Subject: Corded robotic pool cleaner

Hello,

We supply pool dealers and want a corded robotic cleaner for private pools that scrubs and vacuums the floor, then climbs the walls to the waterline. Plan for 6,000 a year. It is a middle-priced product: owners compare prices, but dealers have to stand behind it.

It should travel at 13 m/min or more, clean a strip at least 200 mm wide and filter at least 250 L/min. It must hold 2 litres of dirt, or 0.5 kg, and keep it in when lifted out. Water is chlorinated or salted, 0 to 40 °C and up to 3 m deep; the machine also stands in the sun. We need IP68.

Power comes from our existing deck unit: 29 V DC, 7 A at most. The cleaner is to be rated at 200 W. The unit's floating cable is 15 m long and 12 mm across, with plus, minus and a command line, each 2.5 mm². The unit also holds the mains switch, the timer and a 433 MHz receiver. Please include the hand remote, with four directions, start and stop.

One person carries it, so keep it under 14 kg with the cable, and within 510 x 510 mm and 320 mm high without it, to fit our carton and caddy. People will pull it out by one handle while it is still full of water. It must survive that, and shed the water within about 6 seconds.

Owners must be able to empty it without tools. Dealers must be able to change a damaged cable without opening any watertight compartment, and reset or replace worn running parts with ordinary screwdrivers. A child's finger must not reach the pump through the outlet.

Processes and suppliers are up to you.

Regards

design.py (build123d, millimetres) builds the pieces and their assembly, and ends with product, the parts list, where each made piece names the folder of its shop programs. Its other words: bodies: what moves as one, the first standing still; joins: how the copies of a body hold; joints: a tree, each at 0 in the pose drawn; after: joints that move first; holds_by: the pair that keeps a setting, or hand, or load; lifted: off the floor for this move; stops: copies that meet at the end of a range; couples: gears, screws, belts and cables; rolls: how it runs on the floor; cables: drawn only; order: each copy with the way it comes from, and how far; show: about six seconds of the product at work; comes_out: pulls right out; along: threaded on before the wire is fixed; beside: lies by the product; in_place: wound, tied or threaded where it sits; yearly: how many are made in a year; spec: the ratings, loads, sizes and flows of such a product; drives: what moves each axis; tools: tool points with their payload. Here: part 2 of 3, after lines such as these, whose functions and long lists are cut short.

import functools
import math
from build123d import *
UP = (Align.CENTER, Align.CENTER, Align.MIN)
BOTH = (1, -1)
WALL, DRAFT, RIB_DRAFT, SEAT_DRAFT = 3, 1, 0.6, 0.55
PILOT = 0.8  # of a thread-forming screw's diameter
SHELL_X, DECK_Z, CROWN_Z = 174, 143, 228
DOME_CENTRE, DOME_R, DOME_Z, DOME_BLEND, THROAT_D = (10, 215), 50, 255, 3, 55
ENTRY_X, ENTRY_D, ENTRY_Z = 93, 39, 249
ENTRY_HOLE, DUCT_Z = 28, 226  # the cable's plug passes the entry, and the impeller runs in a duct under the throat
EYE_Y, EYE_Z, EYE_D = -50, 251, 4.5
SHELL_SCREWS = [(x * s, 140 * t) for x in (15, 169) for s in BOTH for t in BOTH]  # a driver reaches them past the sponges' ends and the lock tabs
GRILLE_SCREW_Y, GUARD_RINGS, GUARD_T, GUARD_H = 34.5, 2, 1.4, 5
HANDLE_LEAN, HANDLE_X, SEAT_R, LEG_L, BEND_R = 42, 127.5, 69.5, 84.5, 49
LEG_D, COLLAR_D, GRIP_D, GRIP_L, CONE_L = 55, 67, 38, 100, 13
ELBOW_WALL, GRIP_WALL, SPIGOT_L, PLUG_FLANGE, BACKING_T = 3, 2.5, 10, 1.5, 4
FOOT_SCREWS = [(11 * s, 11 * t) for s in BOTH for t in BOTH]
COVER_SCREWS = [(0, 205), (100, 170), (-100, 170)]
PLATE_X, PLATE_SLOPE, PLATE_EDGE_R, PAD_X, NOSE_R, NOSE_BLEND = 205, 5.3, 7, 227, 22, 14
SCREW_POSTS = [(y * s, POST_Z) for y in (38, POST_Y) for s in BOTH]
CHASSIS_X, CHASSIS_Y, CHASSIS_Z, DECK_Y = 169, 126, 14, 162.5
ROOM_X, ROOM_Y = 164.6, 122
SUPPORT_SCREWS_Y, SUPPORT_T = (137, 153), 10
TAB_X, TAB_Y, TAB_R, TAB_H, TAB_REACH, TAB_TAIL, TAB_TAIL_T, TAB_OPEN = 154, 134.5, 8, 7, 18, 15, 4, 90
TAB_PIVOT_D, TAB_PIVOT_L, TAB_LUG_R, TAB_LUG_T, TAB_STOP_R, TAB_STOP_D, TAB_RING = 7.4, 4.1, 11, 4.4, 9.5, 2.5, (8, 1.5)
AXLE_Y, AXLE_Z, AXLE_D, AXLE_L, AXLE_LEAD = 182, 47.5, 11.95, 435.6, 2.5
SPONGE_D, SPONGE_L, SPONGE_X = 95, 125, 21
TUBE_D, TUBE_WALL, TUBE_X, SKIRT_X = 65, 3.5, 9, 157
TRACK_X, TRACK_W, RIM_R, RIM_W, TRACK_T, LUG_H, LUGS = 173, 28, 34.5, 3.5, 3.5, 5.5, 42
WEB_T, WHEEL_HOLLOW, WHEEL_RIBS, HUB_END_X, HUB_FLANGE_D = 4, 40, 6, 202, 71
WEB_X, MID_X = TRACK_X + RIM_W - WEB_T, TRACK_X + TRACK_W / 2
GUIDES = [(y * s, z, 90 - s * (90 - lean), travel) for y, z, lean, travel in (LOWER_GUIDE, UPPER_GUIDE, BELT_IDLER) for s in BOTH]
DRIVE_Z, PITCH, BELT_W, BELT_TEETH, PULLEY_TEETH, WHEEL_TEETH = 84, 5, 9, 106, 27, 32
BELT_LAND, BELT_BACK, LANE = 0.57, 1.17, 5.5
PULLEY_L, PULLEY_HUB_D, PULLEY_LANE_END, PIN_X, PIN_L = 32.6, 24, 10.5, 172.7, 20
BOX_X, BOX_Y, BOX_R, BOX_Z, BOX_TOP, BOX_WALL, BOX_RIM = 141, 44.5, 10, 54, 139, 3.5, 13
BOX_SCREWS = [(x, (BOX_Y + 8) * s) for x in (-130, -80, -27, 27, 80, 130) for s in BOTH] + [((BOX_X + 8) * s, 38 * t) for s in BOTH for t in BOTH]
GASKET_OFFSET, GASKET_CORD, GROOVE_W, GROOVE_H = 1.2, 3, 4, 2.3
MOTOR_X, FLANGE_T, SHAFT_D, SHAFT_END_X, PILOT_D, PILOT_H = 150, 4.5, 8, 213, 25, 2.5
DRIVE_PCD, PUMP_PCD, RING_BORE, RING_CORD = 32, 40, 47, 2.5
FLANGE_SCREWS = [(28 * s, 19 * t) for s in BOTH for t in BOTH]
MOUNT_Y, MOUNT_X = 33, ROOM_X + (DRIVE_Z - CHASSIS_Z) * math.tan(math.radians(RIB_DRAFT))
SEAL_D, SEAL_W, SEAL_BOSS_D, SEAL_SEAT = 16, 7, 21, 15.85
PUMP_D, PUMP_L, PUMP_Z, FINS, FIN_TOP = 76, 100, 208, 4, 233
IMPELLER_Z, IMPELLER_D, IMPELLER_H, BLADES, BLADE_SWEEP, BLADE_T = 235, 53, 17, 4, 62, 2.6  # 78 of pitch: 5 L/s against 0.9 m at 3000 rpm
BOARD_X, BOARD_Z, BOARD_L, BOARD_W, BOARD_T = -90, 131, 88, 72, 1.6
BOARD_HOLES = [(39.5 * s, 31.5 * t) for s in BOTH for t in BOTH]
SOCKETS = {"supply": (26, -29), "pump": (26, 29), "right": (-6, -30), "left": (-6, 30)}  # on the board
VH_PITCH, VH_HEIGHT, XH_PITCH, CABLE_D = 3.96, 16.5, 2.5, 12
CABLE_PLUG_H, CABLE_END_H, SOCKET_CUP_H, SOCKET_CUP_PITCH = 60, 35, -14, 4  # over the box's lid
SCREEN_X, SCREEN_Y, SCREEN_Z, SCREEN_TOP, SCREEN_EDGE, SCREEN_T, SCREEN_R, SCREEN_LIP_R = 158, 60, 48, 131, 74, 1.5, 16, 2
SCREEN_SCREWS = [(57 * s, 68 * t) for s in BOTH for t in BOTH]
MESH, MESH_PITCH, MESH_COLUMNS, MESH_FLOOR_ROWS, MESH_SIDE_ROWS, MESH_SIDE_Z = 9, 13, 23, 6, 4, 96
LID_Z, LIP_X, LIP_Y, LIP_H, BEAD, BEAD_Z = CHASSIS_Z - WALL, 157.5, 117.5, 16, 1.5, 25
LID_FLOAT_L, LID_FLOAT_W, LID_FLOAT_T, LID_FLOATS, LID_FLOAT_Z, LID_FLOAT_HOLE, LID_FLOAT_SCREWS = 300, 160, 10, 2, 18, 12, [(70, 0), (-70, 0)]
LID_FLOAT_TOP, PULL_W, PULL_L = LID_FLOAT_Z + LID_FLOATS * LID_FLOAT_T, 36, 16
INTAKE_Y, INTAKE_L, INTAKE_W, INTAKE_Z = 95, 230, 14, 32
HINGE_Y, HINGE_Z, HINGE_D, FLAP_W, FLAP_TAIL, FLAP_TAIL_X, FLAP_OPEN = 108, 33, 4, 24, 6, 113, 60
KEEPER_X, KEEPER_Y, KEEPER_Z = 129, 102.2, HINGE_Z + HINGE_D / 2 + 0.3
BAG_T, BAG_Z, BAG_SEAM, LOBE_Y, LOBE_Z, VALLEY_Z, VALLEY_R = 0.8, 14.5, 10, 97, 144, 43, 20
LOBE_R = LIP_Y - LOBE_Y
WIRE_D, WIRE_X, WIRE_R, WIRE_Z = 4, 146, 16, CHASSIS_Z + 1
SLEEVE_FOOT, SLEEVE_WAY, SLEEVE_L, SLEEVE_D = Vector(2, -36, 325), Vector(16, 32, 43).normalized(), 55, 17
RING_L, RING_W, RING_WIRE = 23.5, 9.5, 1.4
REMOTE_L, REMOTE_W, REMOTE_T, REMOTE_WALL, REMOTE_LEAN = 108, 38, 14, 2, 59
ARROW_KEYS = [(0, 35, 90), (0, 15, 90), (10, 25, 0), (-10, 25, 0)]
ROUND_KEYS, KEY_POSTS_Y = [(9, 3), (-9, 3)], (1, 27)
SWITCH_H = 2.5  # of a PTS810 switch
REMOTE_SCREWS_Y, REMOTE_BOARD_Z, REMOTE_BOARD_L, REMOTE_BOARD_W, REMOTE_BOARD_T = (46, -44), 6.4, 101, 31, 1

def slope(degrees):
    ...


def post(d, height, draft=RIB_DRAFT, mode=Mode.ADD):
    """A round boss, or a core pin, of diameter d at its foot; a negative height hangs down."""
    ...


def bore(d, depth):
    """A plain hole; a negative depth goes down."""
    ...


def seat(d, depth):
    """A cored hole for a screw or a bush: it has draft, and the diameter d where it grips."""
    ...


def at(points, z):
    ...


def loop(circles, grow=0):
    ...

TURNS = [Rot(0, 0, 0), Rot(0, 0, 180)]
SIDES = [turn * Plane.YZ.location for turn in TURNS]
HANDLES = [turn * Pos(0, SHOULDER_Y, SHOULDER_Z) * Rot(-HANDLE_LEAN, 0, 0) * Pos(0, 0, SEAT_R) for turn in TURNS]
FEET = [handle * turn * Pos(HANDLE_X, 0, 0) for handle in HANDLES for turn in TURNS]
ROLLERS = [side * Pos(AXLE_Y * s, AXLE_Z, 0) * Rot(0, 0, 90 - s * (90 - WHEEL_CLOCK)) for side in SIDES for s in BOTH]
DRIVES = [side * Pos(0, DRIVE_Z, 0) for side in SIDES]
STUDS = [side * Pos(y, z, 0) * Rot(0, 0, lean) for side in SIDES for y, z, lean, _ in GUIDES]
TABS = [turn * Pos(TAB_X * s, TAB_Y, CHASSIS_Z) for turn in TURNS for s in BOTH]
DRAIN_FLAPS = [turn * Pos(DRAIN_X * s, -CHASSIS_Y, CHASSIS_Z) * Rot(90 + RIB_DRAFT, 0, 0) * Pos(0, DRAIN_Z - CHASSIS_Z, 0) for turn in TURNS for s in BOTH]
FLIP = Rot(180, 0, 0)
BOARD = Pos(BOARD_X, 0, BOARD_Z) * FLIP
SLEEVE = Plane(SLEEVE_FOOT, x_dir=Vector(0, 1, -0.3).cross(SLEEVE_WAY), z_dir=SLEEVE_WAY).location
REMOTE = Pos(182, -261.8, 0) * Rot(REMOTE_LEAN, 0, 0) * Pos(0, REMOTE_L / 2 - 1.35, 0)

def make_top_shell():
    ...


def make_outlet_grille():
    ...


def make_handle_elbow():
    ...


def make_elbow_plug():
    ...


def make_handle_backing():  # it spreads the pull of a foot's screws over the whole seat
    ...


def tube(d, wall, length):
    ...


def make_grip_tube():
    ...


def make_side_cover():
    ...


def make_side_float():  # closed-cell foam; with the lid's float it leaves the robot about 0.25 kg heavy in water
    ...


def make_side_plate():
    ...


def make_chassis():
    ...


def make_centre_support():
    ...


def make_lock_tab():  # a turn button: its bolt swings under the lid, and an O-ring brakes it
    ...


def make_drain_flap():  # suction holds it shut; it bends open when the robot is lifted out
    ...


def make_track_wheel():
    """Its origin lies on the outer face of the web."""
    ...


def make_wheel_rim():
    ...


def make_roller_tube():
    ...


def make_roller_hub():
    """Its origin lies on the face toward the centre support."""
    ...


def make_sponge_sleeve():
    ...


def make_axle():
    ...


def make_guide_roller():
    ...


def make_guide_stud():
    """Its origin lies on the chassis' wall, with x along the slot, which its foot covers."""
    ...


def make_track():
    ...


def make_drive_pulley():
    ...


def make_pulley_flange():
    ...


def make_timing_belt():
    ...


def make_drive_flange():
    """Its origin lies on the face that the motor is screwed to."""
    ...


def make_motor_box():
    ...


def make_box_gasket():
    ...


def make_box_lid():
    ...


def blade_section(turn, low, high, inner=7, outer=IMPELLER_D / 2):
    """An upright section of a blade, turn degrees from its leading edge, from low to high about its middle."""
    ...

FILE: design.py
def make_impeller():
    with BuildPart() as impeller:
        post(16.4, IMPELLER_H, 0.51)
        with PolarLocations(0, BLADES):
            add(Solid.make_loft([blade_section(BLADE_SWEEP * k / 8, -BLADE_T / 2, BLADE_T / 2) for k in range(9)]))
        with BuildSketch(Plane.XY.offset(IMPELLER_H - WALL)):  # for the shaft's flat
            Circle(SHAFT_D / 2 + 0.01)
            with Locations((SHAFT_D - 0.99, 0)):
                Rectangle(SHAFT_D, SHAFT_D, mode=Mode.SUBTRACT)
        extrude(amount=WALL - IMPELLER_H, taper=-SEAT_DRAFT, mode=Mode.SUBTRACT)
        bore(4.5, IMPELLER_H)
    return impeller.part


def make_control_board():
    with BuildPart() as board:
        with BuildSketch():
            RectangleRounded(BOARD_L, BOARD_W, 4)
            with Locations(*BOARD_HOLES):
                Circle(1.6, mode=Mode.SUBTRACT)
            for name, pins in (("supply", 3), ("pump", 2)):  # for JST VH headers
                with Locations(SOCKETS[name]), GridLocations(VH_PITCH, 0, pins, 1):
                    Circle(0.85, mode=Mode.SUBTRACT)
        extrude(amount=BOARD_T)
    return board.part


# Screen, bag and bottom lid

def make_motor_screen():
    corner, lip = SCREEN_R + SCREEN_T, SCREEN_LIP_R
    with BuildPart() as screen:
        with BuildSketch(Plane.YZ):
            for inset, mode in ((0, Mode.ADD), (SCREEN_T, Mode.SUBTRACT)):
                with BuildSketch(mode=Mode.PRIVATE) as trough:
                    y, under, edge = SCREEN_Y - inset, SCREEN_TOP - SCREEN_T + inset, SCREEN_EDGE + inset
                    half = [(y, SCREEN_Z + inset), (y, under), (edge, under), (edge, SCREEN_TOP + inset)]
                    Polygon(*half, *[(-u, v) for u, v in half[::-1]], align=None)
                    fillet(trough.vertices().group_by(Axis.Y)[0], corner - inset)
                    fillet([v for v in trough.vertices() if abs(abs(v.X) - y) < 0.01 and abs(v.Y - under) < 0.01], lip + inset)
                add(trough.sketch, mode=mode)
        extrude(amount=SCREEN_X, both=True)
        with BuildSketch(Plane.XY.offset(SCREEN_Z)):
            with GridLocations(MESH_PITCH, MESH_PITCH, MESH_COLUMNS, MESH_FLOOR_ROWS):
                Rectangle(MESH, MESH)
        extrude(amount=SCREEN_T, mode=Mode.SUBTRACT)
        with BuildSketch(Plane.XZ):
            with Locations((0, MESH_SIDE_Z)), GridLocations(MESH_PITCH, MESH_PITCH, MESH_COLUMNS, MESH_SIDE_ROWS):
                Rectangle(MESH, MESH)
        extrude(amount=SCREEN_Y + 1, both=True, mode=Mode.SUBTRACT)
        with at(SCREEN_SCREWS, SCREEN_TOP):
            bore(4.2, -SCREEN_T)
    return screen.part


def bag_outline(grow, foot=BAG_Z):
    """The bag's side view: two lobes, and a valley under the motor screen."""
    r = LOBE_R + grow
    with BuildSketch() as outline:
        with Locations((0, foot)):
            Rectangle(2 * (LOBE_Y + r), LOBE_Z - foot, align=(Align.CENTER, Align.MIN))
        with Locations((0, VALLEY_Z + grow)):
            RectangleRounded(2 * (LOBE_Y - r), 2 * LOBE_Z, VALLEY_R + BAG_T - grow, align=(Align.CENTER, Align.MIN), mode=Mode.SUBTRACT)
        with Locations(*[(LOBE_Y * s, LOBE_Z) for s in BOTH]):
            Circle(r)
    return outline.sketch


def make_filter_bag():
    with BuildPart() as bag:
        with BuildSketch(Plane.YZ):
            add(bag_outline(BAG_T))
            add(bag_outline(0, BAG_Z - 1), mode=Mode.SUBTRACT)
        extrude(amount=LIP_X, both=True)
    return bag.part


def make_bag_end_panel():
    with BuildPart() as panel:
        with BuildSketch():
            add(bag_outline(2 * BAG_T))
        extrude(amount=BAG_T)
        with BuildSketch():  # the seam allowance is turned over the bag's edge, and sewn through
            add(bag_outline(2 * BAG_T))
            add(bag_outline(BAG_T, BAG_Z - 1), mode=Mode.SUBTRACT)
        extrude(amount=-BAG_SEAM)
    return panel.part


def lip_outline(inset):
    with BuildSketch() as outline:
        RectangleRounded(2 * (LIP_X - inset), 2 * (LIP_Y - inset), 4.5 - inset)
    return outline.sketch


def make_hem_elastic():
    with BuildPart() as hem:
        with BuildSketch():
            add(lip_outline(0))
            add(lip_outline(BEAD), mode=Mode.SUBTRACT)
        extrude(amount=10)
    return hem.part


def make_lid_float():
    with BuildPart() as slab:
        with BuildSketch():
            RectangleRounded(LID_FLOAT_L, LID_FLOAT_W, 12)
            with Locations(*LID_FLOAT_SCREWS):
                Circle(LID_FLOAT_HOLE / 2, mode=Mode.SUBTRACT)
        extrude(amount=LID_FLOAT_T)
    return slab.part


def make_bag_wire():
    top = LOBE_Z + LOBE_R - WIRE_D / 2 - WIRE_Z - 0.1
    with BuildPart() as wire:
        with BuildLine():
            FilletPolyline((-WIRE_X, 0, 0), (-WIRE_X, 0, top), (WIRE_X, 0, top), (WIRE_X, 0, 0), radius=WIRE_R)
        with BuildSketch(Pos(-WIRE_X, 0, 0)):
            Circle(WIRE_D / 2)
        sweep()
        chamfer(wire.edges().group_by(Axis.Z)[0], 0.4)
    return wire.part


def make_bottom_lid():
    corners = lambda x, y: [(x * s, y * t) for s in BOTH for t in BOTH]
    intakes = [(0, INTAKE_Y * s) for s in BOTH]
    with BuildPart() as ramp:  # a flap's tail comes to lie flat on this rib
        with BuildSketch(Plane.XY.offset(CHASSIS_Z)):
            with Locations((0, HINGE_Y + 1)):
                Rectangle(2.4, 11)
        extrude(amount=BEAD_Z + 5 - CHASSIS_Z, taper=RIB_DRAFT)
        split(bisect_by=Plane(Pos(0, HINGE_Y, HINGE_Z) * Rot(-FLAP_OPEN, 0, 0)).offset(INTAKE_Z - HINGE_Z), keep=Keep.BOTTOM)
    with BuildPart() as lid:
        with BuildSketch(Plane.XY.offset(LID_Z)):
            RectangleRounded(2 * CHASSIS_X - 0.4, 2 * CHASSIS_Y, 9.5)
            RectangleRounded(PULL_W, 2 * (CHASSIS_Y + PULL_L), 8)  # an ear at each end, between the sponges, to pull it out by
        extrude(amount=WALL)
        with BuildSketch(Plane.XY.offset(CHASSIS_Z)):  # lip for the bag
            add(lip_outline(BEAD))
            add(lip_outline(BEAD + 2.4), mode=Mode.SUBTRACT)
        extrude(amount=LIP_H, taper=RIB_DRAFT)
        with BuildSketch(Plane.XY.offset(BEAD_Z)):  # the hem's elastic snaps under this bead
            add(lip_outline(0))
            add(lip_outline(BEAD + 2), mode=Mode.SUBTRACT)
        extrude(amount=CHASSIS_Z + LIP_H - BEAD_Z, taper=15)
        with BuildSketch(Plane.XY.offset(CHASSIS_Z)):  # stiffening ribs, which carry the float
            with GridLocations(70, 0, 4, 1):
                Rectangle(1.8, 2 * INTAKE_Y)
        extrude(amount=LID_FLOAT_Z - CHASSIS_Z, taper=2)
        with BuildSketch(Plane.XY.offset(CHASSIS_Z)):  # ribbed posts fill the float's holes
            with Locations(*LID_FLOAT_SCREWS), PolarLocations(0, 2, 45, 180):
                Rectangle(LID_FLOAT_HOLE - 0.1, 1.6)
        extrude(amount=LID_FLOAT_TOP - CHASSIS_Z - 1, taper=RIB_DRAFT)
        with at(LID_FLOAT_SCREWS, LID_FLOAT_TOP):
            post(7, CHASSIS_Z - LID_FLOAT_TOP, -RIB_DRAFT)
            seat(3.5 * PILOT, CHASSIS_Z - LID_FLOAT_TOP)
        with BuildSketch(Plane.XY.offset(CHASSIS_Z)):  # intake chimneys
            with Locations(*intakes):
                RectangleRounded(INTAKE_L + 5.4, INTAKE_W + 5.4, 4.5)
        extrude(amount=INTAKE_Z - CHASSIS_Z, taper=RIB_DRAFT)
        with BuildSketch(Plane.XY.offset(CHASSIS_Z)):  # ears for the flaps' pins
            with Locations(*corners(INTAKE_L / 2 + 6.5, HINGE_Y)):
                Rectangle(2.8, 12)
        extrude(amount=KEEPER_Z - CHASSIS_Z, taper=RIB_DRAFT)
        with Locations(*[turn * Pos(FLAP_TAIL_X * s, 0, 0) for turn in TURNS for s in BOTH]):
            add(ramp.part)
        with BuildSketch(Plane.YZ):
            for s in BOTH:
                add(loop([(HINGE_Y * s, HINGE_Z, HINGE_D / 2 + 0.2), (HINGE_Y * s, HINGE_Z + 10, HINGE_D / 2 + 0.4)]))
        extrude(amount=KEEPER_X - 4, both=True, mode=Mode.SUBTRACT)
        with at(corners(KEEPER_X, KEEPER_Y), KEEPER_Z):
            post(7, CHASSIS_Z - KEEPER_Z, -RIB_DRAFT)
            seat(3.5 * PILOT, CHASSIS_Z - KEEPER_Z)
        with at(corners(WIRE_X, LOBE_Y), WIRE_Z + 20):
            post(8.4, CHASSIS_Z - WIRE_Z - 20, -RIB_DRAFT)
            seat(WIRE_D + 0.35, -20)  # the wires stand in these, and the bag holds them down
        with BuildSketch(Plane.XY.offset(LID_Z)):
            with Locations(*intakes):
                RectangleRounded(INTAKE_L + 0.6, INTAKE_W + 0.6, 2.2)
        extrude(amount=INTAKE_Z - LID_Z, taper=RIB_DRAFT, mode=Mode.SUBTRACT)
    return lid.part


def make_intake_flap():
    """Its origin lies on the hinge."""
    with BuildPart() as flap:
        with BuildSketch():
            Rectangle(INTAKE_L + 9.4, FLAP_W, align=(Align.CENTER, Align.MAX))
            with Locations(*[(FLAP_TAIL_X * s, 0) for s in BOTH]):  # tails, next to the pins
                Rectangle(12, FLAP_TAIL, align=(Align.CENTER, Align.MIN))
        extrude(amount=HINGE_Z - INTAKE_Z, both=True)
        Cylinder(HINGE_D / 2, 2 * KEEPER_X + 4, rotation=(0, 90, 0))
    return flap.part


# Cable fittings and remote control

def make_cable_sleeve():
    return tube(SLEEVE_D, (SLEEVE_D - CABLE_D) / 2, SLEEVE_L)


def make_tether_ring():
    """An oval split ring; its origin lies in the middle of one long side."""
    with BuildPart() as ring:
        with BuildSketch(mode=Mode.PRIVATE) as path:
            with Locations((0, RING_W / 2)):
                SlotOverall(RING_L, RING_W)
        with BuildSketch(Plane.YZ):
            with GridLocations(0, RING_WIRE - 0.1, 1, 2):
                Circle(RING_WIRE / 2)
        sweep(path=path.sketch.wire())
    return ring.part


def remote_outline(inset):
    half, end = REMOTE_W / 2, REMOTE_L / 2
    return loop([(half - 11.5, 11 - end, 11), (half - 11, end - 11, 11), (11 - half, end - 11, 11), (11.5 - half, 11 - end, 11)], -inset)


def remote_half(way):
    """A half of the case, from the joint at z = 0 up (1) or down (-1)."""
    with BuildPart() as half:
        for inset, mode in ((0, Mode.ADD), (REMOTE_WALL, Mode.SUBTRACT)):
            with BuildPart(mode=Mode.PRIVATE) as body:
                with BuildSketch():
                    add(remote_outline(inset))
                extrude(amount=way * (REMOTE_T / 2 - inset), taper=2)
                fillet(body.edges().group_by(Axis.Z)[-1 if way > 0 else 0], 2.8 - inset)
            add(body.part, mode=mode)
    return half.part


def key_outlines(grow):
    with BuildSketch() as keys:
        for x, y, turn in ARROW_KEYS:
            with Locations((x, y)):
                SlotOverall(9.5 + 2 * grow, 7 + 2 * grow, rotation=turn)
        with Locations(*ROUND_KEYS):
            Circle(5.75 + grow)
    return keys.sketch


def make_remote_front():
    board = REMOTE_BOARD_Z + REMOTE_BOARD_T - REMOTE_T / 2
    with BuildPart() as front:
        add(remote_half(1))
        with BuildSketch():  # rebate for the back's lip
            add(remote_outline(REMOTE_WALL / 2))
        extrude(amount=1.1, mode=Mode.SUBTRACT)
        with BuildSketch(Plane.XY.offset(REMOTE_T / 2)):
            add(key_outlines(0.25))
        extrude(amount=-REMOTE_WALL, mode=Mode.SUBTRACT)
        with at([(0, y) for y in REMOTE_SCREWS_Y], board):
            post(4.8, REMOTE_T / 2 - 1 - board, -DRAFT)
            seat(2.2 * PILOT, REMOTE_T / 2 - 1.1 - board)
    return front.part


def make_remote_back():
    screws, board = [(0, y) for y in REMOTE_SCREWS_Y], REMOTE_BOARD_Z - REMOTE_T / 2
    with BuildPart() as back:
        add(remote_half(-1))
        with BuildSketch():  # lip inside the front half
            add(remote_outline(REMOTE_WALL / 2 + 0.05))
            add(remote_outline(REMOTE_WALL), mode=Mode.SUBTRACT)
        extrude(amount=1)
        with at([(12.5 * s, y) for s in BOTH for y in KEY_POSTS_Y], board):  # they back the board behind the keys
            post(2.6, 1 - REMOTE_T / 2 - board, -DRAFT)
        with at(screws, board):
            post(7.6, 1 - REMOTE_T / 2 - board, -DRAFT)
            bore(2.5, -2)
        with at(screws, board - 1.1):
            post(4.8, -REMOTE_T / 2, -DRAFT, Mode.SUBTRACT)
    return back.part


def make_remote_keypad():
    """Its origin lies on the board."""
    web = REMOTE_T - REMOTE_WALL - REMOTE_BOARD_Z - REMOTE_BOARD_T
    with BuildPart() as keypad:
        with BuildSketch():  # a skirt stands on the board
            with Locations((0, 19)):
                RectangleRounded(REMOTE_BOARD_W, 47, 4)
        extrude(amount=web)
        with BuildSketch():
            with Locations((0, 19)):
                RectangleRounded(REMOTE_BOARD_W - 2, 45, 3)
        extrude(amount=web - 0.9, mode=Mode.SUBTRACT)
        with BuildSketch(Plane.XY.offset(web)):
            add(key_outlines(0))
        extrude(amount=REMOTE_WALL + 1.2)
        fillet(keypad.edges().group_by(Axis.Z)[-1], 0.8)
        with at([key[:2] for key in ARROW_KEYS] + ROUND_KEYS, web):  # plungers
            post(3, SWITCH_H + 0.2 - web, 3)
    return keypad.part


def make_remote_board():
    with BuildPart() as board:
        with BuildSketch():
            RectangleRounded(REMOTE_BOARD_W, REMOTE_BOARD_L, 9)
            with Locations(*[(0, y) for y in REMOTE_SCREWS_Y]):
                Circle(1.35, mode=Mode.SUBTRACT)
        extrude(amount=REMOTE_BOARD_T)
    return board.part


# Bought parts

@functools.cache
def make_tapping_screw(d, length):
    with BuildPart() as screw:
        with BuildSketch(Plane.XZ):
            Polygon((0, -length), (0.1 * d, -length), (d / 2, 0.8 * d - length), (d / 2, 0), (0.95 * d, 0), (0.95 * d, 0.45 * d), (0.62 * d, 0.83 * d), (0, 0.83 * d), align=None)
        revolve(axis=Axis.Z)
        with BuildSketch(Plane.XY.offset(0.83 * d)):  # cross recess
            with PolarLocations(0, 2, angular_range=180):
                Rectangle(d, 0.22 * d)
        extrude(amount=-0.45 * d, mode=Mode.SUBTRACT)
    return screw.part


def make_cap_screw(d=4, length=12):
    with BuildPart() as screw:
        Cylinder(0.875 * d, d, align=UP)
        chamfer(screw.edges().sort_by(Axis.Z)[-1], 0.1 * d)
        Cylinder(d / 2, length, rotation=(180, 0, 0), align=UP)
        with BuildSketch(Plane.XY.offset(d)):
            RegularPolygon(0.375 * d, 6, major_radius=False)
        extrude(amount=-0.55 * d, mode=Mode.SUBTRACT)
    return screw.part


def make_pan_screw():
    """M4 x 12, with a cross recess."""
    with BuildPart() as screw:
        Cylinder(4, 3.1, align=UP)
        fillet(screw.edges().sort_by(Axis.Z)[-1], 1.2)
        Cylinder(2, 12, rotation=(180, 0, 0), align=UP)
        with BuildSketch(Plane.XY.offset(3.1)):
            with PolarLocations(0, 2, angular_range=180):
                Rectangle(4.4, 1)
        extrude(amount=-2, mode=Mode.SUBTRACT)
    return screw.part


def make_washer(inside, outside, thick):
    return tube(outside, (outside - inside) / 2, thick)


def make_cross_pin():
    """A plain pin, loose in the shaft's hole of 3."""
    with BuildPart() as pin:
        Cylinder(1.49, PIN_L, align=UP)
        chamfer(pin.edges().filter_by(GeomType.CIRCLE), 0.4)
    return pin.part


def make_bush(d, length, flange):
    with BuildPart() as bush:
        with BuildSketch(Plane.XZ):
            Polygon((d / 2 + 0.02, 1), (d / 2 + 0.02, 1 - length), (d / 2 + 0.7, 1 - length), (d / 2 + 1, 1.8 - length), (d / 2 + 1, 0), (flange / 2, 0), (flange / 2, 1), align=None)
        revolve(axis=Axis.Z)
    return bush.part


def make_o_ring(inside, cord):
    with BuildPart() as ring:
        Torus((inside + cord) / 2, cord / 2)
    return ring.part


def make_shaft_seal():
    r, room = SHAFT_D / 2, (SEAL_D - SHAFT_D) / 2
    section = [(0.93, 0), (1, 0.1), (1, 0.9), (0.93, 1), (0.76, 1), (0.72, 0.28), (0.45, 0.28), (0.42, 0.55), (0.52, 0.7), (0.45, 0.95), (0.3, 0.95), (0, 0.72), (0.25, 0.28), (0.28, 0)]
    with BuildPart() as seal:
        with BuildSketch(Plane.XZ):
            Polygon(*[(r + a * room, b * SEAL_W) for a, b in section], align=None)
        revolve(axis=Axis.Z)
    return seal.part


def motor_face(pcd):
    """The centring boss, tapped holes and shaft bore of a motor whose face lies on z = 0."""
    Cylinder(PILOT_D / 2, PILOT_H, align=UP)
    with PolarLocations(pcd / 2, 4, 45):
        bore(4, -8)
    Cylinder(SHAFT_D / 2 + 0.1, 16, mode=Mode.SUBTRACT)


def make_drive_motor():
    with BuildPart() as motor:
        with BuildSketch(Plane.XZ):  # gearbox 50 long, can 67, encoder 14
            Polygon((0, 0), (20.6, 0), (21, -0.4), (21, -49.6), (20.4, -50), (20.9, -50.4), (20.9, -116), (18.8, -117), (18.8, -131), (0, -131), align=None)
        revolve(axis=Axis.Z)
        motor_face(DRIVE_PCD)
        with Locations((0, -8, -133)):  # six-way plug
            Box(15, 5, 5)
    return motor.part


def make_drive_shaft():
    with BuildPart() as shaft:
        with Locations((0, 0, -8)):
            Cylinder(SHAFT_D / 2, SHAFT_END_X - MOTOR_X + 8, align=UP)
        chamfer(shaft.edges().sort_by(Axis.Z)[-1], 0.8)
        with Locations((0, 0, PIN_X - MOTOR_X)):
            Cylinder(1.5, 2 * SHAFT_D, rotation=(0, 90, 0), mode=Mode.SUBTRACT)
    return shaft.part


def make_pump_motor():
    r = PUMP_D / 2
    with BuildPart() as motor:
        with BuildSketch(Plane.XZ):  # front shield, magnet can and brush cap
            Polygon((0, 0), (r - 1, 0), (r, -1), (r, -9.5), (r - 0.5, -10), (r, -10.5), (r, 20 - PUMP_L), (r - 1, 19 - PUMP_L), (r - 1, 2 - PUMP_L), (r - 3, -PUMP_L), (0, -PUMP_L), align=None)
        revolve(axis=Axis.Z)
        motor_face(PUMP_PCD)
        with Locations(*[(x, -29, -PUMP_L - 2) for x in (-4, 4)]):  # terminals
            Box(0.8, 4.8, 6)
    return motor.part


def make_pump_shaft():
    flat, end = IMPELLER_Z - PUMP_Z, IMPELLER_Z + IMPELLER_H - WALL - PUMP_Z
    with BuildPart() as shaft:
        with Locations((0, 0, -8)):
            Cylinder(SHAFT_D / 2, end + 8, align=UP)
        chamfer(shaft.edges().sort_by(Axis.Z)[-1], 0.5)
        with Locations((SHAFT_D - 1, 0, flat - 0.5)):
            Box(SHAFT_D, SHAFT_D, IMPELLER_H, align=UP, mode=Mode.SUBTRACT)
        with Locations((0, 0, end)):
            bore(4, -11)
    return shaft.part


def make_cable_socket():
    with BuildPart() as socket:
        with BuildSketch(Plane.XZ):  # panel thread, flange with its seal, and coupling thread
            Polygon((0, -10), (9.3, -10), (10, -9.3), (10, 0), (13.5, 0), (13.5, 3), (11, 3), (11, 14.3), (10.3, 15), (0, 15), align=None)
        revolve(axis=Axis.Z)
        with at([(SOCKET_CUP_PITCH * k, 0) for k in (-1, 0, 1)], SOCKET_CUP_H):  # solder cups
            Cylinder(1.5, 4, align=UP)
    return socket.part


def make_cable_plug():
    with BuildPart() as plug:
        with BuildSketch(Plane.XZ):  # coupling ring, body, and the gland that grips and seals the cable
            Polygon((11, 4), (13.5, 4), (13.5, 22), (11.5, 23), (11.5, 42), (12.5, 42), (12.5, 54), (8, CABLE_PLUG_H), (CABLE_D / 2, CABLE_PLUG_H), (CABLE_D / 2, CABLE_END_H), (0, CABLE_END_H), (0, 15), (11, 15), align=None)
        revolve(axis=Axis.Z)
        with BuildSketch(Plane.XY.offset(4)):  # flutes for the fingers
            with PolarLocations(14.8, 12):
                Circle(2)
        extrude(amount=19, mode=Mode.SUBTRACT)
    return plug.part


def make_socket_nut():
    with BuildPart() as nut:
        with BuildSketch():
            RegularPolygon(13, 6, major_radius=False)
            Circle(10, mode=Mode.SUBTRACT)
        extrude(amount=6)
    return nut.part


def make_grommet():
    with BuildPart() as grommet:
        with BuildSketch(Plane.XZ):
            hole, inside = ENTRY_HOLE / 2, CABLE_D / 2
            Polygon((inside, 2), (inside, -WALL - 2), (hole - 0.5, -WALL - 2), (hole + 0.8, -WALL), (hole, -WALL), (hole, 0), (hole + 1.5, 0), (hole, 2), align=None)
        revolve(axis=Axis.Z)
    return grommet.part


def make_hose_clip():
    r = SLEEVE_D / 2 - 0.2
    with BuildPart() as clip:
        Cylinder(r + 0.8, 9)
        with Locations((0, -r - 2, 0)):  # worm housing and screw head
            Box(14, 5, 10)
        with Locations((0, -r - 4.5, 0)):
            Cylinder(4.5, 16, rotation=(0, 90, 0))
        with BuildSketch(Plane.YZ.offset(-8)):
            with Locations((-r - 4.5, 0)):
                RegularPolygon(3.5, 6, major_radius=False)
        extrude(amount=-6)
        Cylinder(r, 12, mode=Mode.SUBTRACT)
    return clip.part


def make_connector(length, depth, height):
    """A board socket with its keyed plug in place."""
    with BuildPart() as connector:
        Box(length, depth, 0.6 * height, align=UP)
        Box(length - 1, depth - 1.6, height, align=UP)
        with Locations((0, depth / 2 - 0.6, 0)):  # latch and key
            Box(0.4 * length, 1.2, 0.9 * height, align=UP)
    return connector.part


def make_desiccant():
    with BuildPart() as pack:
        Box(32, 56, 9, align=UP)
        fillet(pack.edges(), 3.5)
    return pack.part


def spots(places, points, z):
    return [place * Pos(x, y, z) for place in places for x, y in points]


def circle_of(pcd):
    return [(pcd / 2 * math.cos(math.radians(a)), pcd / 2 * math.sin(math.radians(a))) for a in range(45, 360, 90)]


HERE = [Location()]
MOTOR_SCREWS = spots(DRIVES, circle_of(DRIVE_PCD), MOTOR_X + FLANGE_T) + spots(HERE, circle_of(PUMP_PCD), PUMP_Z + FLANGE_T)
KEEPERS = spots(TURNS, [(KEEPER_X * s, KEEPER_Y) for s in BOTH], KEEPER_Z) + spots(HERE, LID_FLOAT_SCREWS, LID_FLOAT_TOP)
inside_chassis = lambda z: ROOM_X + (z - CHASSIS_Z) * slope(RIB_DRAFT)
inside_shell = lambda z: SHELL_X - WALL - (z - DECK_Z + 2) * slope(RIB_DRAFT)
STUD_WASHERS = [stud * Pos(0, 0, inside_chassis(z - 8)) * FLIP for stud, (_, z, *_) in zip(STUDS, 2 * GUIDES)]
TAB_WASHERS = [tab * Pos(0, 0, -TAB_PIVOT_L) * FLIP for tab in TABS]
BACKINGS = [foot * Pos(0, 0, -WALL - 0.5) * FLIP for foot in FEET]

# Thread-forming screws of A4 stainless: diameter, length and places
SCREWS = {
    "Remote screw": (2.2, 6.5, [REMOTE * Pos(0, y, REMOTE_BOARD_Z - 1.1) * FLIP for y in REMOTE_SCREWS_Y]),
    "Plate screw": (4.2, 45, spots(SIDES, SCREW_POSTS, PAD_X)),
    "Shell screw": (4.2, 16, [place * FLIP for place in spots(HERE, SHELL_SCREWS, DECK_Z - WALL)]),
    "Handle screw": (4.2, 19, spots(BACKINGS, FOOT_SCREWS, BACKING_T)),
    "Cover screw": (4.2, 16, [side * Pos(y, z, inside_shell(z + 4)) * FLIP for side in SIDES for y, z in COVER_SCREWS]),
    "Support screw": (4.2, 16, spots(TURNS, [(0, y) for y in SUPPORT_SCREWS_Y], DECK_Z)),
    "Mount screw": (4.2, 16, spots(DRIVES, [(MOUNT_Y * s, 0) for s in BOTH], CHASSIS_X)),
    "Stud screw": (4.2, 19, [place * Pos(0, 0, 1.2) for place in STUD_WASHERS]),
    "Tab screw": (3.5, 9.5, [place * Pos(0, 0, 0.8) for place in TAB_WASHERS]),
    "Box screw": (3.5, 13, spots(HERE, BOX_SCREWS, BOX_TOP + BOX_WALL)),
    "Flange screw": (3.5, 13, spots(DRIVES, FLANGE_SCREWS, MOTOR_X + FLANGE_T)),
    "Keeper screw": (3.5, 13, [place * Pos(0, 0, 1.2) for place in KEEPERS]),
    "Screen screw": (3.5, 9.5, [place * FLIP for place in spots(HERE, SCREEN_SCREWS, SCREEN_TOP - SCREEN_T)]),
    "Board screw": (2.9, 9.5, spots([BOARD], BOARD_HOLES, BOARD_T)),
    "Grille screw": (2.9, 9.5, spots(TURNS, [(0, GRILLE_SCREW_Y)], DOME_Z + 2.5)),
}


def screws(name):
    d, length, places = SCREWS[name]
    return [place * make_tapping_screw(d, length) for place in places]


if __name__ == "__main__":
    elbow, plug, grip, cover, foam, plate = make_handle_elbow(), make_elbow_plug(), make_grip_tube(), make_side_cover(), make_side_float(), make_side_plate()
    support, tab, axle, wheel, rim, pipe, hub = make_centre_support(), make_lock_tab(), make_axle(), make_track_wheel(), make_wheel_rim(), make_roller_tube(), make_roller_hub()
    sponge, guide, track, pulley, disc, belt = make_sponge_sleeve(), make_guide_roller(), make_track(), make_drive_pulley(), make_pulley_flange(), make_timing_belt()
    flange, motor, shaft, pin, seal, o_ring = make_drive_flange(), make_drive_motor(), make_drive_shaft(), make_cross_pin(), make_shaft_seal(), make_o_ring(RING_BORE, RING_CORD)
    panel, wire, flap, roller_bush, shaft_bush = make_bag_end_panel(), make_bag_wire(), make_intake_flap(), make_bush(12, 12, 20), make_bush(8, 7.5, 15)
    drain, cap_screw, bonded_seal, keeper, motor_plug = make_drain_flap(), make_cap_screw(), make_washer(4.1, 7.2, 1), make_washer(4.3, 16, 1.2), make_connector(17.4, 5.8, 10)
    backing, stud, slab, tab_ring, tab_washer = make_handle_backing(), make_guide_stud(), make_lid_float(), make_o_ring(*TAB_RING), make_washer(3.7, 11, 0.8)
    assembly = Compound(children=[
        Pos() * make_chassis(),  # Chassis-1
        Pos() * make_top_shell(),  # Top shell-1
        Pos(0, 0, DOME_Z) * make_outlet_grille(),  # Outlet grille-1
        *[foot * elbow for foot in FEET],  # Handle elbow
        *[foot * plug for foot in FEET],  # Elbow plug
        *[place * backing for place in BACKINGS],  # Handle backing
        *[handle * Pos(-GRIP_L / 2, 0, LEG_L) * Rot(0, 90, 0) * grip for handle in HANDLES],  # Grip tube
        *[side * Pos(0, 0, SHELL_X) * cover for side in SIDES],  # Side cover
        *[side * Pos(0, 0, SHELL_X) * foam for side in SIDES],  # Side float
        *[side * Pos(0, 0, PLATE_X) * plate for side in SIDES],  # Side plate
        *[side * support for side in SIDES],  # Centre support
        *[place * tab for place in TABS],  # Lock tab
        *[place * Pos(0, 0, -0.4 * TAB_RING[1]) * tab_ring for place in TABS],  # Tab O-ring
        *[place * tab_washer for place in TAB_WASHERS],  # Tab washer
        *[place * drain for place in DRAIN_FLAPS],  # Drain flap
        *[side * Pos(AXLE_Y, AXLE_Z, 0) * axle for side in SIDES],  # Axle
        *[roller * Pos(0, 0, TRACK_X + RIM_W) * wheel for roller in ROLLERS],  # Track wheel
        *[roller * Pos(0, 0, TRACK_X + TRACK_W - RIM_W) * rim for roller in ROLLERS],  # Wheel rim
        *[roller * Pos(0, 0, TUBE_X) * pipe for roller in ROLLERS],  # Roller tube
        *[roller * Pos(0, 0, SUPPORT_T / 2 + 1.3) * hub for roller in ROLLERS],  # Roller hub
        *[roller * Pos(0, 0, SPONGE_X) * sponge for roller in ROLLERS],  # Sponge sleeve
        *[roller * end * roller_bush for roller in ROLLERS for end in (Pos(0, 0, HUB_END_X), Pos(0, 0, SUPPORT_T / 2 + 1.3) * FLIP)],  # Roller bush
        *[place * Pos(0, 0, CHASSIS_X) * stud for place in STUDS],  # Guide stud
        *[place * keeper for place in STUD_WASHERS],  # Stud washer
        *[place * Pos(0, 0, MID_X) * Rot(90, 0, 0) * guide for place in STUDS],  # Guide roller
        *[side * Pos(0, 0, MID_X) * track for side in SIDES],  # Track
        *[drive * Pos(0, 0, MID_X) * pulley for drive in DRIVES],  # Drive pulley
        *[drive * Pos(0, 0, MID_X) * end * Pos(0, 0, PULLEY_LANE_END) * disc for drive in DRIVES for end in (Pos(), FLIP)],  # Pulley flange
        *[side * Pos(0, 0, MID_X) * way * Pos(0, 0, LANE) * belt for side in SIDES for way in (Pos(), Rot(0, 180, 0))],  # Timing belt
        *[drive * Pos(-PIN_L / 2, 0, PIN_X) * Rot(0, 90, 0) * pin for drive in DRIVES],  # Cross pin
        *[drive * Pos(0, 0, HUB_END_X + 2.5) * FLIP * shaft_bush for drive in DRIVES],  # Shaft bush
        Pos() * make_motor_box(),  # Motor box-1
        Pos(0, 0, BOX_TOP - GROOVE_H / 2) * make_box_gasket(),  # Box gasket-1
        Pos() * make_box_lid(),  # Box lid-1
        *[drive * Pos(0, 0, MOTOR_X) * flange for drive in DRIVES],  # Drive flange
        *[drive * Pos(0, 0, MOTOR_X + 0.95) * o_ring for drive in DRIVES],  # Flange O-ring
        *[drive * Pos(0, 0, MOTOR_X) * motor for drive in DRIVES],  # Drive motor
        *[drive * Pos(0, 0, MOTOR_X) * shaft for drive in DRIVES],  # Drive shaft
        *[face * Pos(0, 0, FLANGE_T + k * SEAL_W) * seal for face in [*(drive * Pos(0, 0, MOTOR_X) for drive in DRIVES), Pos(0, 0, PUMP_Z)] for k in (0, 1)],  # Shaft seal
        Pos(0, 0, PUMP_Z) * make_pump_motor(),  # Pump motor-1
        Pos(0, 0, PUMP_Z) * make_pump_shaft(),  # Pump shaft-1
        Pos(0, 0, IMPELLER_Z) * make_impeller(),  # Impeller-1
        Pos(0, 0, IMPELLER_Z + IMPELLER_H) * make_washer(4.3, 9, 0.8),  # Impeller washer-1
        Pos(0, 0, IMPELLER_Z + IMPELLER_H + 0.8) * make_pan_screw(),  # Impeller screw, thread lock-1
        *[place * bonded_seal for place in MOTOR_SCREWS],  # Bonded seal
        *[place * Pos(0, 0, 1) * cap_screw for place in MOTOR_SCREWS],  # Motor screw
        BOARD * make_control_board(),  # Control board-1
        BOARD * Pos(*SOCKETS["supply"], BOARD_T) * make_connector(11.8, 8.5, VH_HEIGHT),  # Supply plug-1
        BOARD * Pos(*SOCKETS["pump"], BOARD_T) * make_connector(7.9, 8.5, VH_HEIGHT),  # Pump plug-1
        *[BOARD * Pos(*SOCKETS[name], BOARD_T) * motor_plug for name in ("right", "left")],  # Drive plug
        Pos(ENTRY_X, 0, BOX_TOP + BOX_WALL) * make_cable_socket(),  # Cable socket-1
        Pos(ENTRY_X, 0, BOX_TOP) * FLIP * make_socket_nut(),  # Socket nut-1
        Pos(ENTRY_X, 0, BOX_TOP + BOX_WALL) * make_cable_plug(),  # Cable plug-1
        Pos(0, 0, BOX_Z + BOX_WALL) * make_desiccant(),  # Desiccant pack-1
        Pos() * make_motor_screen(),  # Motor screen-1
        Pos() * make_bottom_lid(),  # Bottom lid-1
        *[Pos(0, 0, LID_FLOAT_Z + k * LID_FLOAT_T) * slab for k in range(LID_FLOATS)],  # Lid float
        *[turn * Pos(0, HINGE_Y, HINGE_Z) * flap for turn in TURNS],  # Intake flap
        *[place * keeper for place in KEEPERS],  # Keeper washer
        *[turn * Pos(0, LOBE_Y, WIRE_Z) * wire for turn in TURNS],  # Bag wire
        Pos() * make_filter_bag(),  # Filter bag-1
        *[side * Pos(0, 0, LIP_X) * panel for side in SIDES],  # Bag end panel
        Pos(0, 0, BAG_Z) * make_hem_elastic(),  # Hem elastic-1

        Pos(ENTRY_X, 0, ENTRY_Z) * make_grommet(),  # Cable grommet-1
        SLEEVE * make_cable_sleeve(),  # Cable sleeve-1
        SLEEVE * Pos(0, 0, SLEEVE_L / 2) * make_hose_clip(),  # Hose clip-1
        Pos(-4, EYE_Y - 1.25, EYE_Z) * Rot(170, 0, 0) * make_tether_ring(),  # Tether ring-1
        REMOTE * Pos(0, 0, REMOTE_T / 2) * make_remote_back(),  # Remote back-1
        REMOTE * Pos(0, 0, REMOTE_T / 2) * make_remote_front(),  # Remote front-1
        REMOTE * Pos(0, 0, REMOTE_BOARD_Z) * make_remote_board(),  # Remote board-1
        REMOTE * Pos(0, 0, REMOTE_BOARD_Z + REMOTE_BOARD_T) * make_remote_keypad(),  # Remote keypad-1
        *screws("Remote screw"),  # Remote screw
        *screws("Plate screw"),  # Plate screw
        *screws("Shell screw"),  # Shell screw
        *screws("Handle screw"),  # Handle screw
        *screws("Cover screw"),  # Cover screw
        *screws("Support screw"),  # Support screw
        *screws("Mount screw"),  # Mount screw
        *screws("Stud screw"),  # Stud screw
        *screws("Tab screw"),  # Tab screw
        *screws("Box screw"),  # Box screw
        *screws("Flange screw"),  # Flange screw
        *screws("Keeper screw"),  # Keeper screw
        *screws("Screen screw"),  # Screen screw
        *screws("Board screw"),  # Board screw
        *screws("Grille screw"),  # Grille screw
    ])


def copies(name, *numbers):
    return [f"{name}-{n}" for n in numbers]


def span(first, count):
    return range(first, first + count)


def toward(place, sign=1):
    return [round(sign * v, 5) for v in Plane(place).z_dir]


def put(names, way=None, travel=30):
    return {"put": [names] if isinstance(names, str) else names, **({"from": way, "travel": travel} if way else {})}


def drive_in(name, numbers=None):
    """The steps that drive these screws, one step for each way that they point."""
    _, length, places = SCREWS[name]
    ways = {}
    for n in numbers or span(1, len(places)):
        ways.setdefault(tuple(toward(places[n - 1])), []).append(n)
    return [put(copies(name, *some), list(way), length + 2) for way, some in ways.items()]


def cable(d, finish, *points):
    """A cable in the frame; a point is a place, or a place and the way that the cable runs there."""
    places = [Vector(p[:3]) for p in points]
    ways = [Vector(p[3]) if len(p) > 3 else places[min(k + 1, len(points) - 1)] - places[max(k - 1, 0)] for k, p in enumerate(points)]
    return {"d": d, "finish": finish, "through": [["frame", list(p), list(w.normalized())] for p, w in zip(places, ways)]}


def made(name, material, finish, **more):
    return {name: {"folder": name.lower().replace(" ", "_"), "material": material, "finish": finish, **more}}


def tapped(pcd):
    return [{"male": False, "d": 4, "pitch": 0.7, "from": [x, y, 0], "to": [x, y, -8]} for x, y in circle_of(pcd)]


BLUE, BLACK, NAVY, WHITE, A4 = "#0a9be0 plastic", "#17161c plastic", "#151b33 plastic", "#e6e3d8 plastic", {"material": "stainless steel 316", "finish": "stainless steel"}
ABOVE, BELOW, PLUS_X, MINUS_X = [0, 0, 1], [0, 0, -1], [1, 0, 0], [-1, 0, 0]
OUT, IN = (PLUS_X, MINUS_X), (MINUS_X, PLUS_X)
HANDS = ("right", "left")
ROLLER_NAMES = ["right rear roller", "right front roller", "left front roller", "left rear roller"]
GUIDE_NAMES = [f"{hand} {kind} {n}" for hand in HANDS for kind in ("lower guide", "upper guide", "belt idler") for n in (1, 2)]
TAB_NAMES = [f"lock tab {n}" for n in span(1, 4)]
FLAP_NAMES = ["rear flap", "front flap"]
GEAR_MOTOR = "planetary gear motor 42 mm, 24 V, 60 rpm, 2.7 N m, 1.25 A, 51:1, Hall encoder, 8 mm stainless shaft 63 long"
PUMP_MOTOR = "brushed DC motor 76 x 100, 24 V, 100 W, 3000 rpm, 0.32 N m, 5 A, ball bearings, suppression capacitors, 8 mm stainless shaft"
plug_top = lambda name, height, dx=0: (BOARD_X + SOCKETS[name][0] + dx, -SOCKETS[name][1], BOARD_Z - BOARD_T - height, ABOVE)
xh_pin = lambda pin: (3.5 - pin) * XH_PITCH  # from the middle of a six-way plug
sleeve_at = lambda s: (*(SLEEVE_FOOT + SLEEVE_WAY * s), tuple(-SLEEVE_WAY))


def drive_unit(k):
    n, out, inward = k + 1, OUT[k], IN[k]
    return {"group": f"{HANDS[k]} drive unit", "steps": [
        put(f"Drive flange-{n}"), put(f"Shaft seal-{2 * n - 1}", out), put(f"Shaft seal-{2 * n}", out), put(f"Flange O-ring-{n}", inward),
        put([f"Drive motor-{n}", f"Drive shaft-{n}"], inward, 70),
        put(copies("Bonded seal", *span(4 * k + 1, 4)), out), put(copies("Motor screw", *span(4 * k + 1, 4)), out)]}


def handle_group(k):
    one, two = 2 * k + 1, 2 * k + 2
    return {"group": f"handle {k + 1}", "steps": [
        put(f"Grip tube-{k + 1}"), put(f"Handle elbow-{one}", OUT[k]), put(f"Handle elbow-{two}", IN[k]), put(copies("Elbow plug", one, two), toward(HANDLES[k], -1))]}


def roller_group(n):
    out, inward = OUT[n > 2], IN[n > 2]
    return {"group": ROLLER_NAMES[n - 1], "steps": [
        put(f"Track wheel-{n}"), put(f"Roller bush-{2 * n - 1}", out), put(f"Wheel rim-{n}", out), put(f"Roller tube-{n}", inward),
        put(f"Sponge sleeve-{n}", inward, 150), put(f"Roller hub-{n}", inward), put(f"Roller bush-{2 * n}", inward)]}


def running_gear(k):
    n, out, inward = k + 1, OUT[k], IN[k]
    return [
        put(["@" + name for name in ROLLER_NAMES[2 * k:2 * k + 2]], out, 220),
        {"group": f"{HANDS[k]} pulley", "steps": [put(f"Drive pulley-{n}"), put(f"Pulley flange-{2 * n - 1}", out), put(f"Pulley flange-{2 * n}", inward)]},
        put(f"Cross pin-{n}", [0, 1, 0], 15),  # the pulley then keeps it in
        put(f"@{HANDS[k]} pulley", out, 50),
        put(copies("Guide roller", *span(6 * k + 1, 6)), out, 40),
        {"put": copies("Timing belt", 2 * n - 1, 2 * n), "in_place": "wound"},  # each is hung over its wheel's rim, laid over the pulley's flanges, then lifted on to its idler
        {"put": [f"Track-{n}"], "in_place": "wound"},  # it is stretched over wheels and guides
        {"group": f"{HANDS[k]} plate", "steps": [put(f"Side plate-{n}"), put(f"Shaft bush-{n}", inward)]},
        put(f"@{HANDS[k]} plate", out, 60), *drive_in("Plate screw", span(4 * k + 1, 4))]


product = {
    "name": "Robotic pool cleaner, corded, underwater wall climber",
    "yearly": 6000,
    "pieces": {
        # The sponges are of open-cell PVA, the floats of closed-cell foam, the bag of porous polyester felt and the belts of polyurethane with cords
        **made("Top shell", "ASA", BLUE), **made("Outlet grille", "ASA", BLUE), **made("Handle elbow", "ASA", BLUE), **made("Elbow plug", "ASA", BLUE), **made("Grip tube", "ASA", BLUE),
        **made("Handle backing", "PBT-GF30", BLACK), **made("Guide stud", "ASA", BLACK),
        **made("Side cover", "ASA", BLACK), **made("Side plate", "ASA", BLACK), **made("Chassis", "ASA", BLACK), **made("Side float", "foam", "white foam"),
        **made("Centre support", "acetal (POM)", BLACK), **made("Lock tab", "acetal (POM)", BLACK), **made("Axle", **A4),
        **made("Track wheel", "ASA", NAVY), **made("Wheel rim", "ASA", NAVY), **made("Roller tube", "PVC", NAVY), **made("Roller hub", "ASA", NAVY),
        **made("Sponge sleeve", "foam", "#45414a foam"), **made("Guide roller", "acetal (POM)", WHITE), **made("Track", "rubber EPDM", "#97988c rubber"),
        **made("Drive pulley", "acetal (POM)", WHITE), **made("Pulley flange", "acetal (POM)", WHITE), **made("Drive flange", "PBT-GF30", BLACK),
        **made("Motor box", "PBT-GF30", BLACK), **made("Box lid", "PBT-GF30", BLACK), **made("Box gasket", "rubber EPDM", "black rubber"), **made("Impeller", "PBT-GF30", NAVY),
        **made("Control board", "FR4", "green"), **made("Motor screen", "PP", WHITE), **made("Bottom lid", "ASA", BLACK), **made("Intake flap", "ASA", WHITE),
        **made("Lid float", "foam", "white foam"), **made("Drain flap", "silicone", "black rubber"),
        **made("Bag wire", **A4), **made("Filter bag", "fabric", "white fabric"), **made("Bag end panel", "fabric", "white fabric"),
        **made("Cable sleeve", "rubber EPDM", "black rubber"),
        **made("Remote back", "ABS", BLACK), **made("Remote front", "ABS", BLACK), **made("Remote keypad", "silicone", "#77757a rubber"), **made("Remote board", "FR4", "green"),
        "Drive motor": {"bought": GEAR_MOTOR, "material": "steel and zinc", "finish": "steel", "grams": 702, "threads": tapped(DRIVE_PCD)},
        "Drive shaft": {"bought": GEAR_MOTOR, **A4, "grams": 28},
        "Pump motor": {"bought": PUMP_MOTOR, "material": "zinc steel", "finish": "grey zinc steel", "grams": 1950, "threads": tapped(PUMP_PCD)},
        "Pump shaft": {"bought": PUMP_MOTOR, **A4, "grams": 25, "threads": [
            {"male": False, "d": 4, "pitch": 0.7, "from": [0, 0, IMPELLER_Z + IMPELLER_H - WALL - PUMP_Z], "to": [0, 0, IMPELLER_Z + IMPELLER_H - WALL - PUMP_Z - 11]}]},
        "Timing belt": {"bought": "timing belt HTD 5M, 5 mm pitch, 9 wide, endless, 530 long, 106 teeth, polyurethane", "material": "rubber", "finish": "#c9701f rubber", "grams": 16},
        "Shaft seal": {"bought": "rotary shaft seal 8 x 16 x 7, type A, FKM, stainless spring", "material": "rubber FKM", "finish": "black rubber", "grams": 2.5},
        "Flange O-ring": {"bought": "ORING 47x2.5", "material": "rubber EPDM", "finish": "black rubber"},
        "Tab O-ring": {"bought": "ORING 8x1.5", "material": "rubber EPDM", "finish": "black rubber"},
        "Bonded seal": {"bought": "bonded seal M4, 4.1 x 7.2 x 1, stainless and EPDM", **A4, "grams": 0.2},
        "Roller bush": {"bought": "flanged plain bush 12 x 14 x 12, flange 20, plastic", "material": "acetal (POM)", "finish": BLACK, "grams": 1},
        "Shaft bush": {"bought": "flanged plain bush 8 x 10 x 7.5, flange 15, plastic", "material": "acetal (POM)", "finish": WHITE, "grams": 0.6},
        "Cross pin": {"bought": "parallel pin 3 x 20, A4, cold drawn, yield 450 MPa or more", **A4, "grams": 1.1},
        "Motor screw": {"bought": "ISO4762 M4x12", **A4},  # set with thread lock
        "Impeller screw, thread lock": {"bought": "ISO7045 M4x12", **A4, "grams": 2.1, "threads": [{"male": True, "d": 4, "pitch": 0.7, "from": [0, 0, 0], "to": [0, 0, -12]}]},
        "Impeller washer": {"bought": "ISO7089 M4", **A4},
        **dict.fromkeys(("Keeper washer", "Stud washer"), {"bought": "large or penny washer M4, 16 x 1.2, A4", **A4, "grams": 1.8}),
        "Tab washer": {"bought": "large or penny washer ISO7093 M3.5, 11 x 0.8, A4", **A4, "grams": 0.5},
        "Cable socket": {"bought": "keyed circular connector, 3 poles, 30 A, IP68: panel socket with a 10 mm long M20 x 1.5 thread", "material": "PA6", "finish": BLACK, "grams": 16, "threads": [
            {"male": True, "d": 20, "pitch": 1.5, "from": [0, 0, 0], "to": [0, 0, -10]}, {"male": True, "d": 22, "pitch": 1.5, "from": [0, 0, 3], "to": [0, 0, 15]}]},
        "Cable plug": {"bought": "keyed circular connector, 3 poles, 30 A, IP68: plug with coupling ring and gland for 12 mm cable", "material": "PA6", "finish": BLACK, "grams": 28, "threads": [
            {"male": False, "d": 22, "pitch": 1.5, "from": [0, 0, 4], "to": [0, 0, 15]}]},
        "Socket nut": {"bought": "locknut M20 x 1.5, nylon", "material": "PA6", "finish": "light grey plastic", "grams": 2, "threads": [{"male": False, "d": 20, "pitch": 1.5, "from": [0, 0, 0], "to": [0, 0, 6]}]},
        "Cable grommet": {"bought": "slit push-in rubber cable bush, 28 mm hole, 12 mm bore, 3 mm panel", "material": "rubber EPDM", "finish": "#0a9be0 rubber", "grams": 4},
        "Tether ring": {"bought": "oval split ring 25 x 11, two turns of 1.4 mm spring wire, A4", **A4, "grams": 1.4},
        "Hose clip": {"bought": "worm-drive hose clip 12 to 20, 9 wide, A4", **A4, "grams": 12},
        "Supply plug": {"bought": "JST VH 3-way keyed header and plug, 10 A", "material": "PA6", "finish": WHITE, "grams": 2},
        "Pump plug": {"bought": "JST VH 2-way keyed header and plug, 10 A", "material": "PA6", "finish": WHITE, "grams": 1.5},
        "Drive plug": {"bought": "JST XH 6-way keyed header and plug, 3 A", "material": "PA6", "finish": WHITE, "grams": 1},
        "Desiccant pack": {"bought": "clay desiccant pack 15 g, self-adhesive", "material": "card", "finish": "#d9a04a paint", "grams": 15},
        "Hem elastic": {"bought": "woven elastic loop 10 x 1.5, 900 long unstretched", "material": "fabric", "finish": "white fabric", "grams": 9},
        **{name: {"bought": f"TAPPING {d}x{length}", **A4} for name, (d, length, _) in SCREWS.items()},
    },
    "bodies": {
        "frame": ["Chassis-1"],
        **{f"{hand} drive": [f"Drive shaft-{n}", f"Cross pin-{n}", f"Drive pulley-{n}", *copies("Pulley flange", 2 * n - 1, 2 * n)] for n, hand in enumerate(HANDS, 1)},
        **{name: [f"{piece}-{n}" for piece in ("Track wheel", "Wheel rim", "Roller tube", "Roller hub", "Sponge sleeve")] + copies("Roller bush", 2 * n - 1, 2 * n) for n, name in enumerate(ROLLER_NAMES, 1)},
        **{name: [f"Guide roller-{n}"] for n, name in enumerate(GUIDE_NAMES, 1)},
        "impeller": ["Pump shaft-1", "Impeller-1", "Impeller washer-1", "Impeller screw, thread lock-1"],
        "filter": ["Bottom lid-1", "Filter bag-1", "Hem elastic-1", *[copy for piece, count in (
            ("Lid float", LID_FLOATS), ("Keeper washer", len(KEEPERS)), ("Keeper screw", len(KEEPERS)), ("Bag wire", 2), ("Bag end panel", 2)) for copy in copies(piece, *span(1, count))]],
        **{name: [f"Intake flap-{n}"] for n, name in enumerate(FLAP_NAMES, 1)},
        **{name: [f"Lock tab-{n}"] for n, name in enumerate(TAB_NAMES, 1)},
    },
    "joins": [
        # Glue is solvent cement, and the pulleys' flanges are welded by ultrasound. The sponges are stretched on to their tubes
        *[join for n in span(1, 4) for join in (
            [f"Elbow plug-{n}", f"Handle elbow-{n}", "glue"], [f"Handle elbow-{n}", f"Grip tube-{(n + 1) // 2}", "glue"],
            [f"Roller tube-{n}", f"Track wheel-{n}", "glue"], [f"Roller hub-{n}", f"Roller tube-{n}", "glue"], [f"Wheel rim-{n}", f"Track wheel-{n}", "glue"],
            [f"Sponge sleeve-{n}", f"Roller tube-{n}", "press"], [f"Roller bush-{2 * n - 1}", f"Track wheel-{n}", "press"], [f"Roller bush-{2 * n}", f"Roller hub-{n}", "press"],
            [f"Pulley flange-{n}", f"Drive pulley-{(n + 1) // 2}", "weld"], [f"Shaft seal-{n}", f"Drive flange-{(n + 1) // 2}", "press"], [f"Drain flap-{n}", "Chassis-1", "snap"])],
        *[join for n in (1, 2) for join in (
            [f"Shaft bush-{n}", f"Side plate-{n}", "press"], [f"Shaft seal-{n + 4}", "Box lid-1", "press"],
            [f"Bag end panel-{n}", "Filter bag-1", "sew"], [f"Drive plug-{n}", "Control board-1", "solder"])],
        ["Supply plug-1", "Control board-1", "solder"], ["Pump plug-1", "Control board-1", "solder"], ["Desiccant pack-1", "Motor box-1", "glue"],
        ["Hem elastic-1", "Filter bag-1", "sew"], ["Hem elastic-1", "Bottom lid-1", "snap"],  # the gathered hem is stretched over the lid's bead
        ["Hose clip-1", "Cable sleeve-1", "clamp"],
        ["Tether ring-1", "Top shell-1", "linked"],
    ],
    "joints": [
        # The drain flaps bend, and the guide studs slide only while their screws are slack: they have no joints here
        *[{"name": f"{hand} drive", "type": "hinge", "on": "frame", "moves": f"{hand} drive", "at": [MID_X * s, 0, DRIVE_Z], "axis": PLUS_X} for hand, s in zip(HANDS, BOTH)],
        *[{"name": name, "type": "hinge", "on": "frame", "moves": name, "at": list((place * Pos(0, 0, HUB_END_X / 2)).position), "axis": PLUS_X} for name, place in zip(ROLLER_NAMES, ROLLERS)],
        *[{"name": name, "type": "hinge", "on": "frame", "moves": name, "at": list((place * Pos(0, 0, MID_X)).position), "axis": PLUS_X} for name, place in zip(GUIDE_NAMES, STUDS)],
        {"name": "impeller", "type": "hinge", "on": "frame", "moves": "impeller", "at": [0, 0, PUMP_Z], "axis": BELOW},
        *[{"name": name, "type": "hinge", "on": "frame", "moves": name, "at": list(place.position), "axis": [0, 0, -way], "range": [0, TAB_OPEN], "holds_by": [f"Tab O-ring-{n}", f"Lock tab-{n}"]}
          for n, (name, place, way) in enumerate(zip(TAB_NAMES, TABS, 2 * BOTH), 1)],
        {"name": "filter", "type": "slide", "on": "frame", "moves": "filter", "at": [0, 0, CHASSIS_Z], "axis": BELOW, "range": [0, 160], "comes_out": True, "lifted": True,
         "after": dict.fromkeys(TAB_NAMES, TAB_OPEN), "holds_by": ["Lock tab-1", "Bottom lid-1"]},
        *[{"name": name, "type": "hinge", "on": "filter", "moves": name, "at": [0, HINGE_Y * s, HINGE_Z], "axis": [-s, 0, 0], "range": [0, FLAP_OPEN], "holds_by": "load"} for name, s in zip(FLAP_NAMES, BOTH)],
    ],
    "stops": [
        *[{"joint": name, "at": angle, "between": [f"Intake flap-{n}", "Bottom lid-1"]} for n, name in enumerate(FLAP_NAMES, 1) for angle in (0, FLAP_OPEN)],
        *[{"joint": name, "at": angle, "between": [f"Lock tab-{n}", "Chassis-1"]} for n, name in enumerate(TAB_NAMES, 1) for angle in (0, TAB_OPEN)],
        {"joint": "filter", "at": 0, "between": ["Bottom lid-1", "Chassis-1"]},
    ],
    "couples": [
        *[{"follows": name, "drive": f"{HANDS[n > 2]} drive", "between": [f"Track wheel-{n}", f"Drive pulley-{(n + 1) // 2}"], "belt": f"Timing belt-{n}"} for n, name in enumerate(ROLLER_NAMES, 1)],
        *[{"follows": GUIDE_NAMES[n - 1], "drive": ROLLER_NAMES[k + 1], "between": [f"Guide roller-{n}", f"Track wheel-{k + 2}"], "belt": f"Track-{k + 1}"} for k in (0, 1) for n in span(6 * k + 1, 4)],
        *[{"follows": GUIDE_NAMES[6 * k + 3 + n], "drive": f"{HANDS[k]} drive", "between": [f"Guide roller-{6 * k + 4 + n}", f"Drive pulley-{k + 1}"], "belt": f"Timing belt-{2 * k + n}", "crossed": True}
          for k in (0, 1) for n in (1, 2)],
    ],
    # Both motors drive it, and it steers by their difference
    "rolls": {"along": [0, -1, 0], "wheels": [[name, f"Sponge sleeve-{n}"] for n, name in enumerate(ROLLER_NAMES, 1)], "driven_by": "right front roller"},
    "drives": [
        *[{"joint": f"{hand} drive", "by": [f"Drive motor-{n}", f"Drive shaft-{n}"], "rated": 2.7, "peak": 3.2, "speed": 360, "brake": False} for n, hand in enumerate(HANDS, 1)],
        {"joint": "impeller", "by": ["Pump motor-1", "Pump shaft-1"], "rated": 0.32, "peak": 0.35, "speed": 18000, "brake": False},
    ],
    "tools": [{"on": "Bottom lid-1", "at": [0, 0, CHASSIS_Z], "payload_kg": 0.5}],  # the dirt in the bag
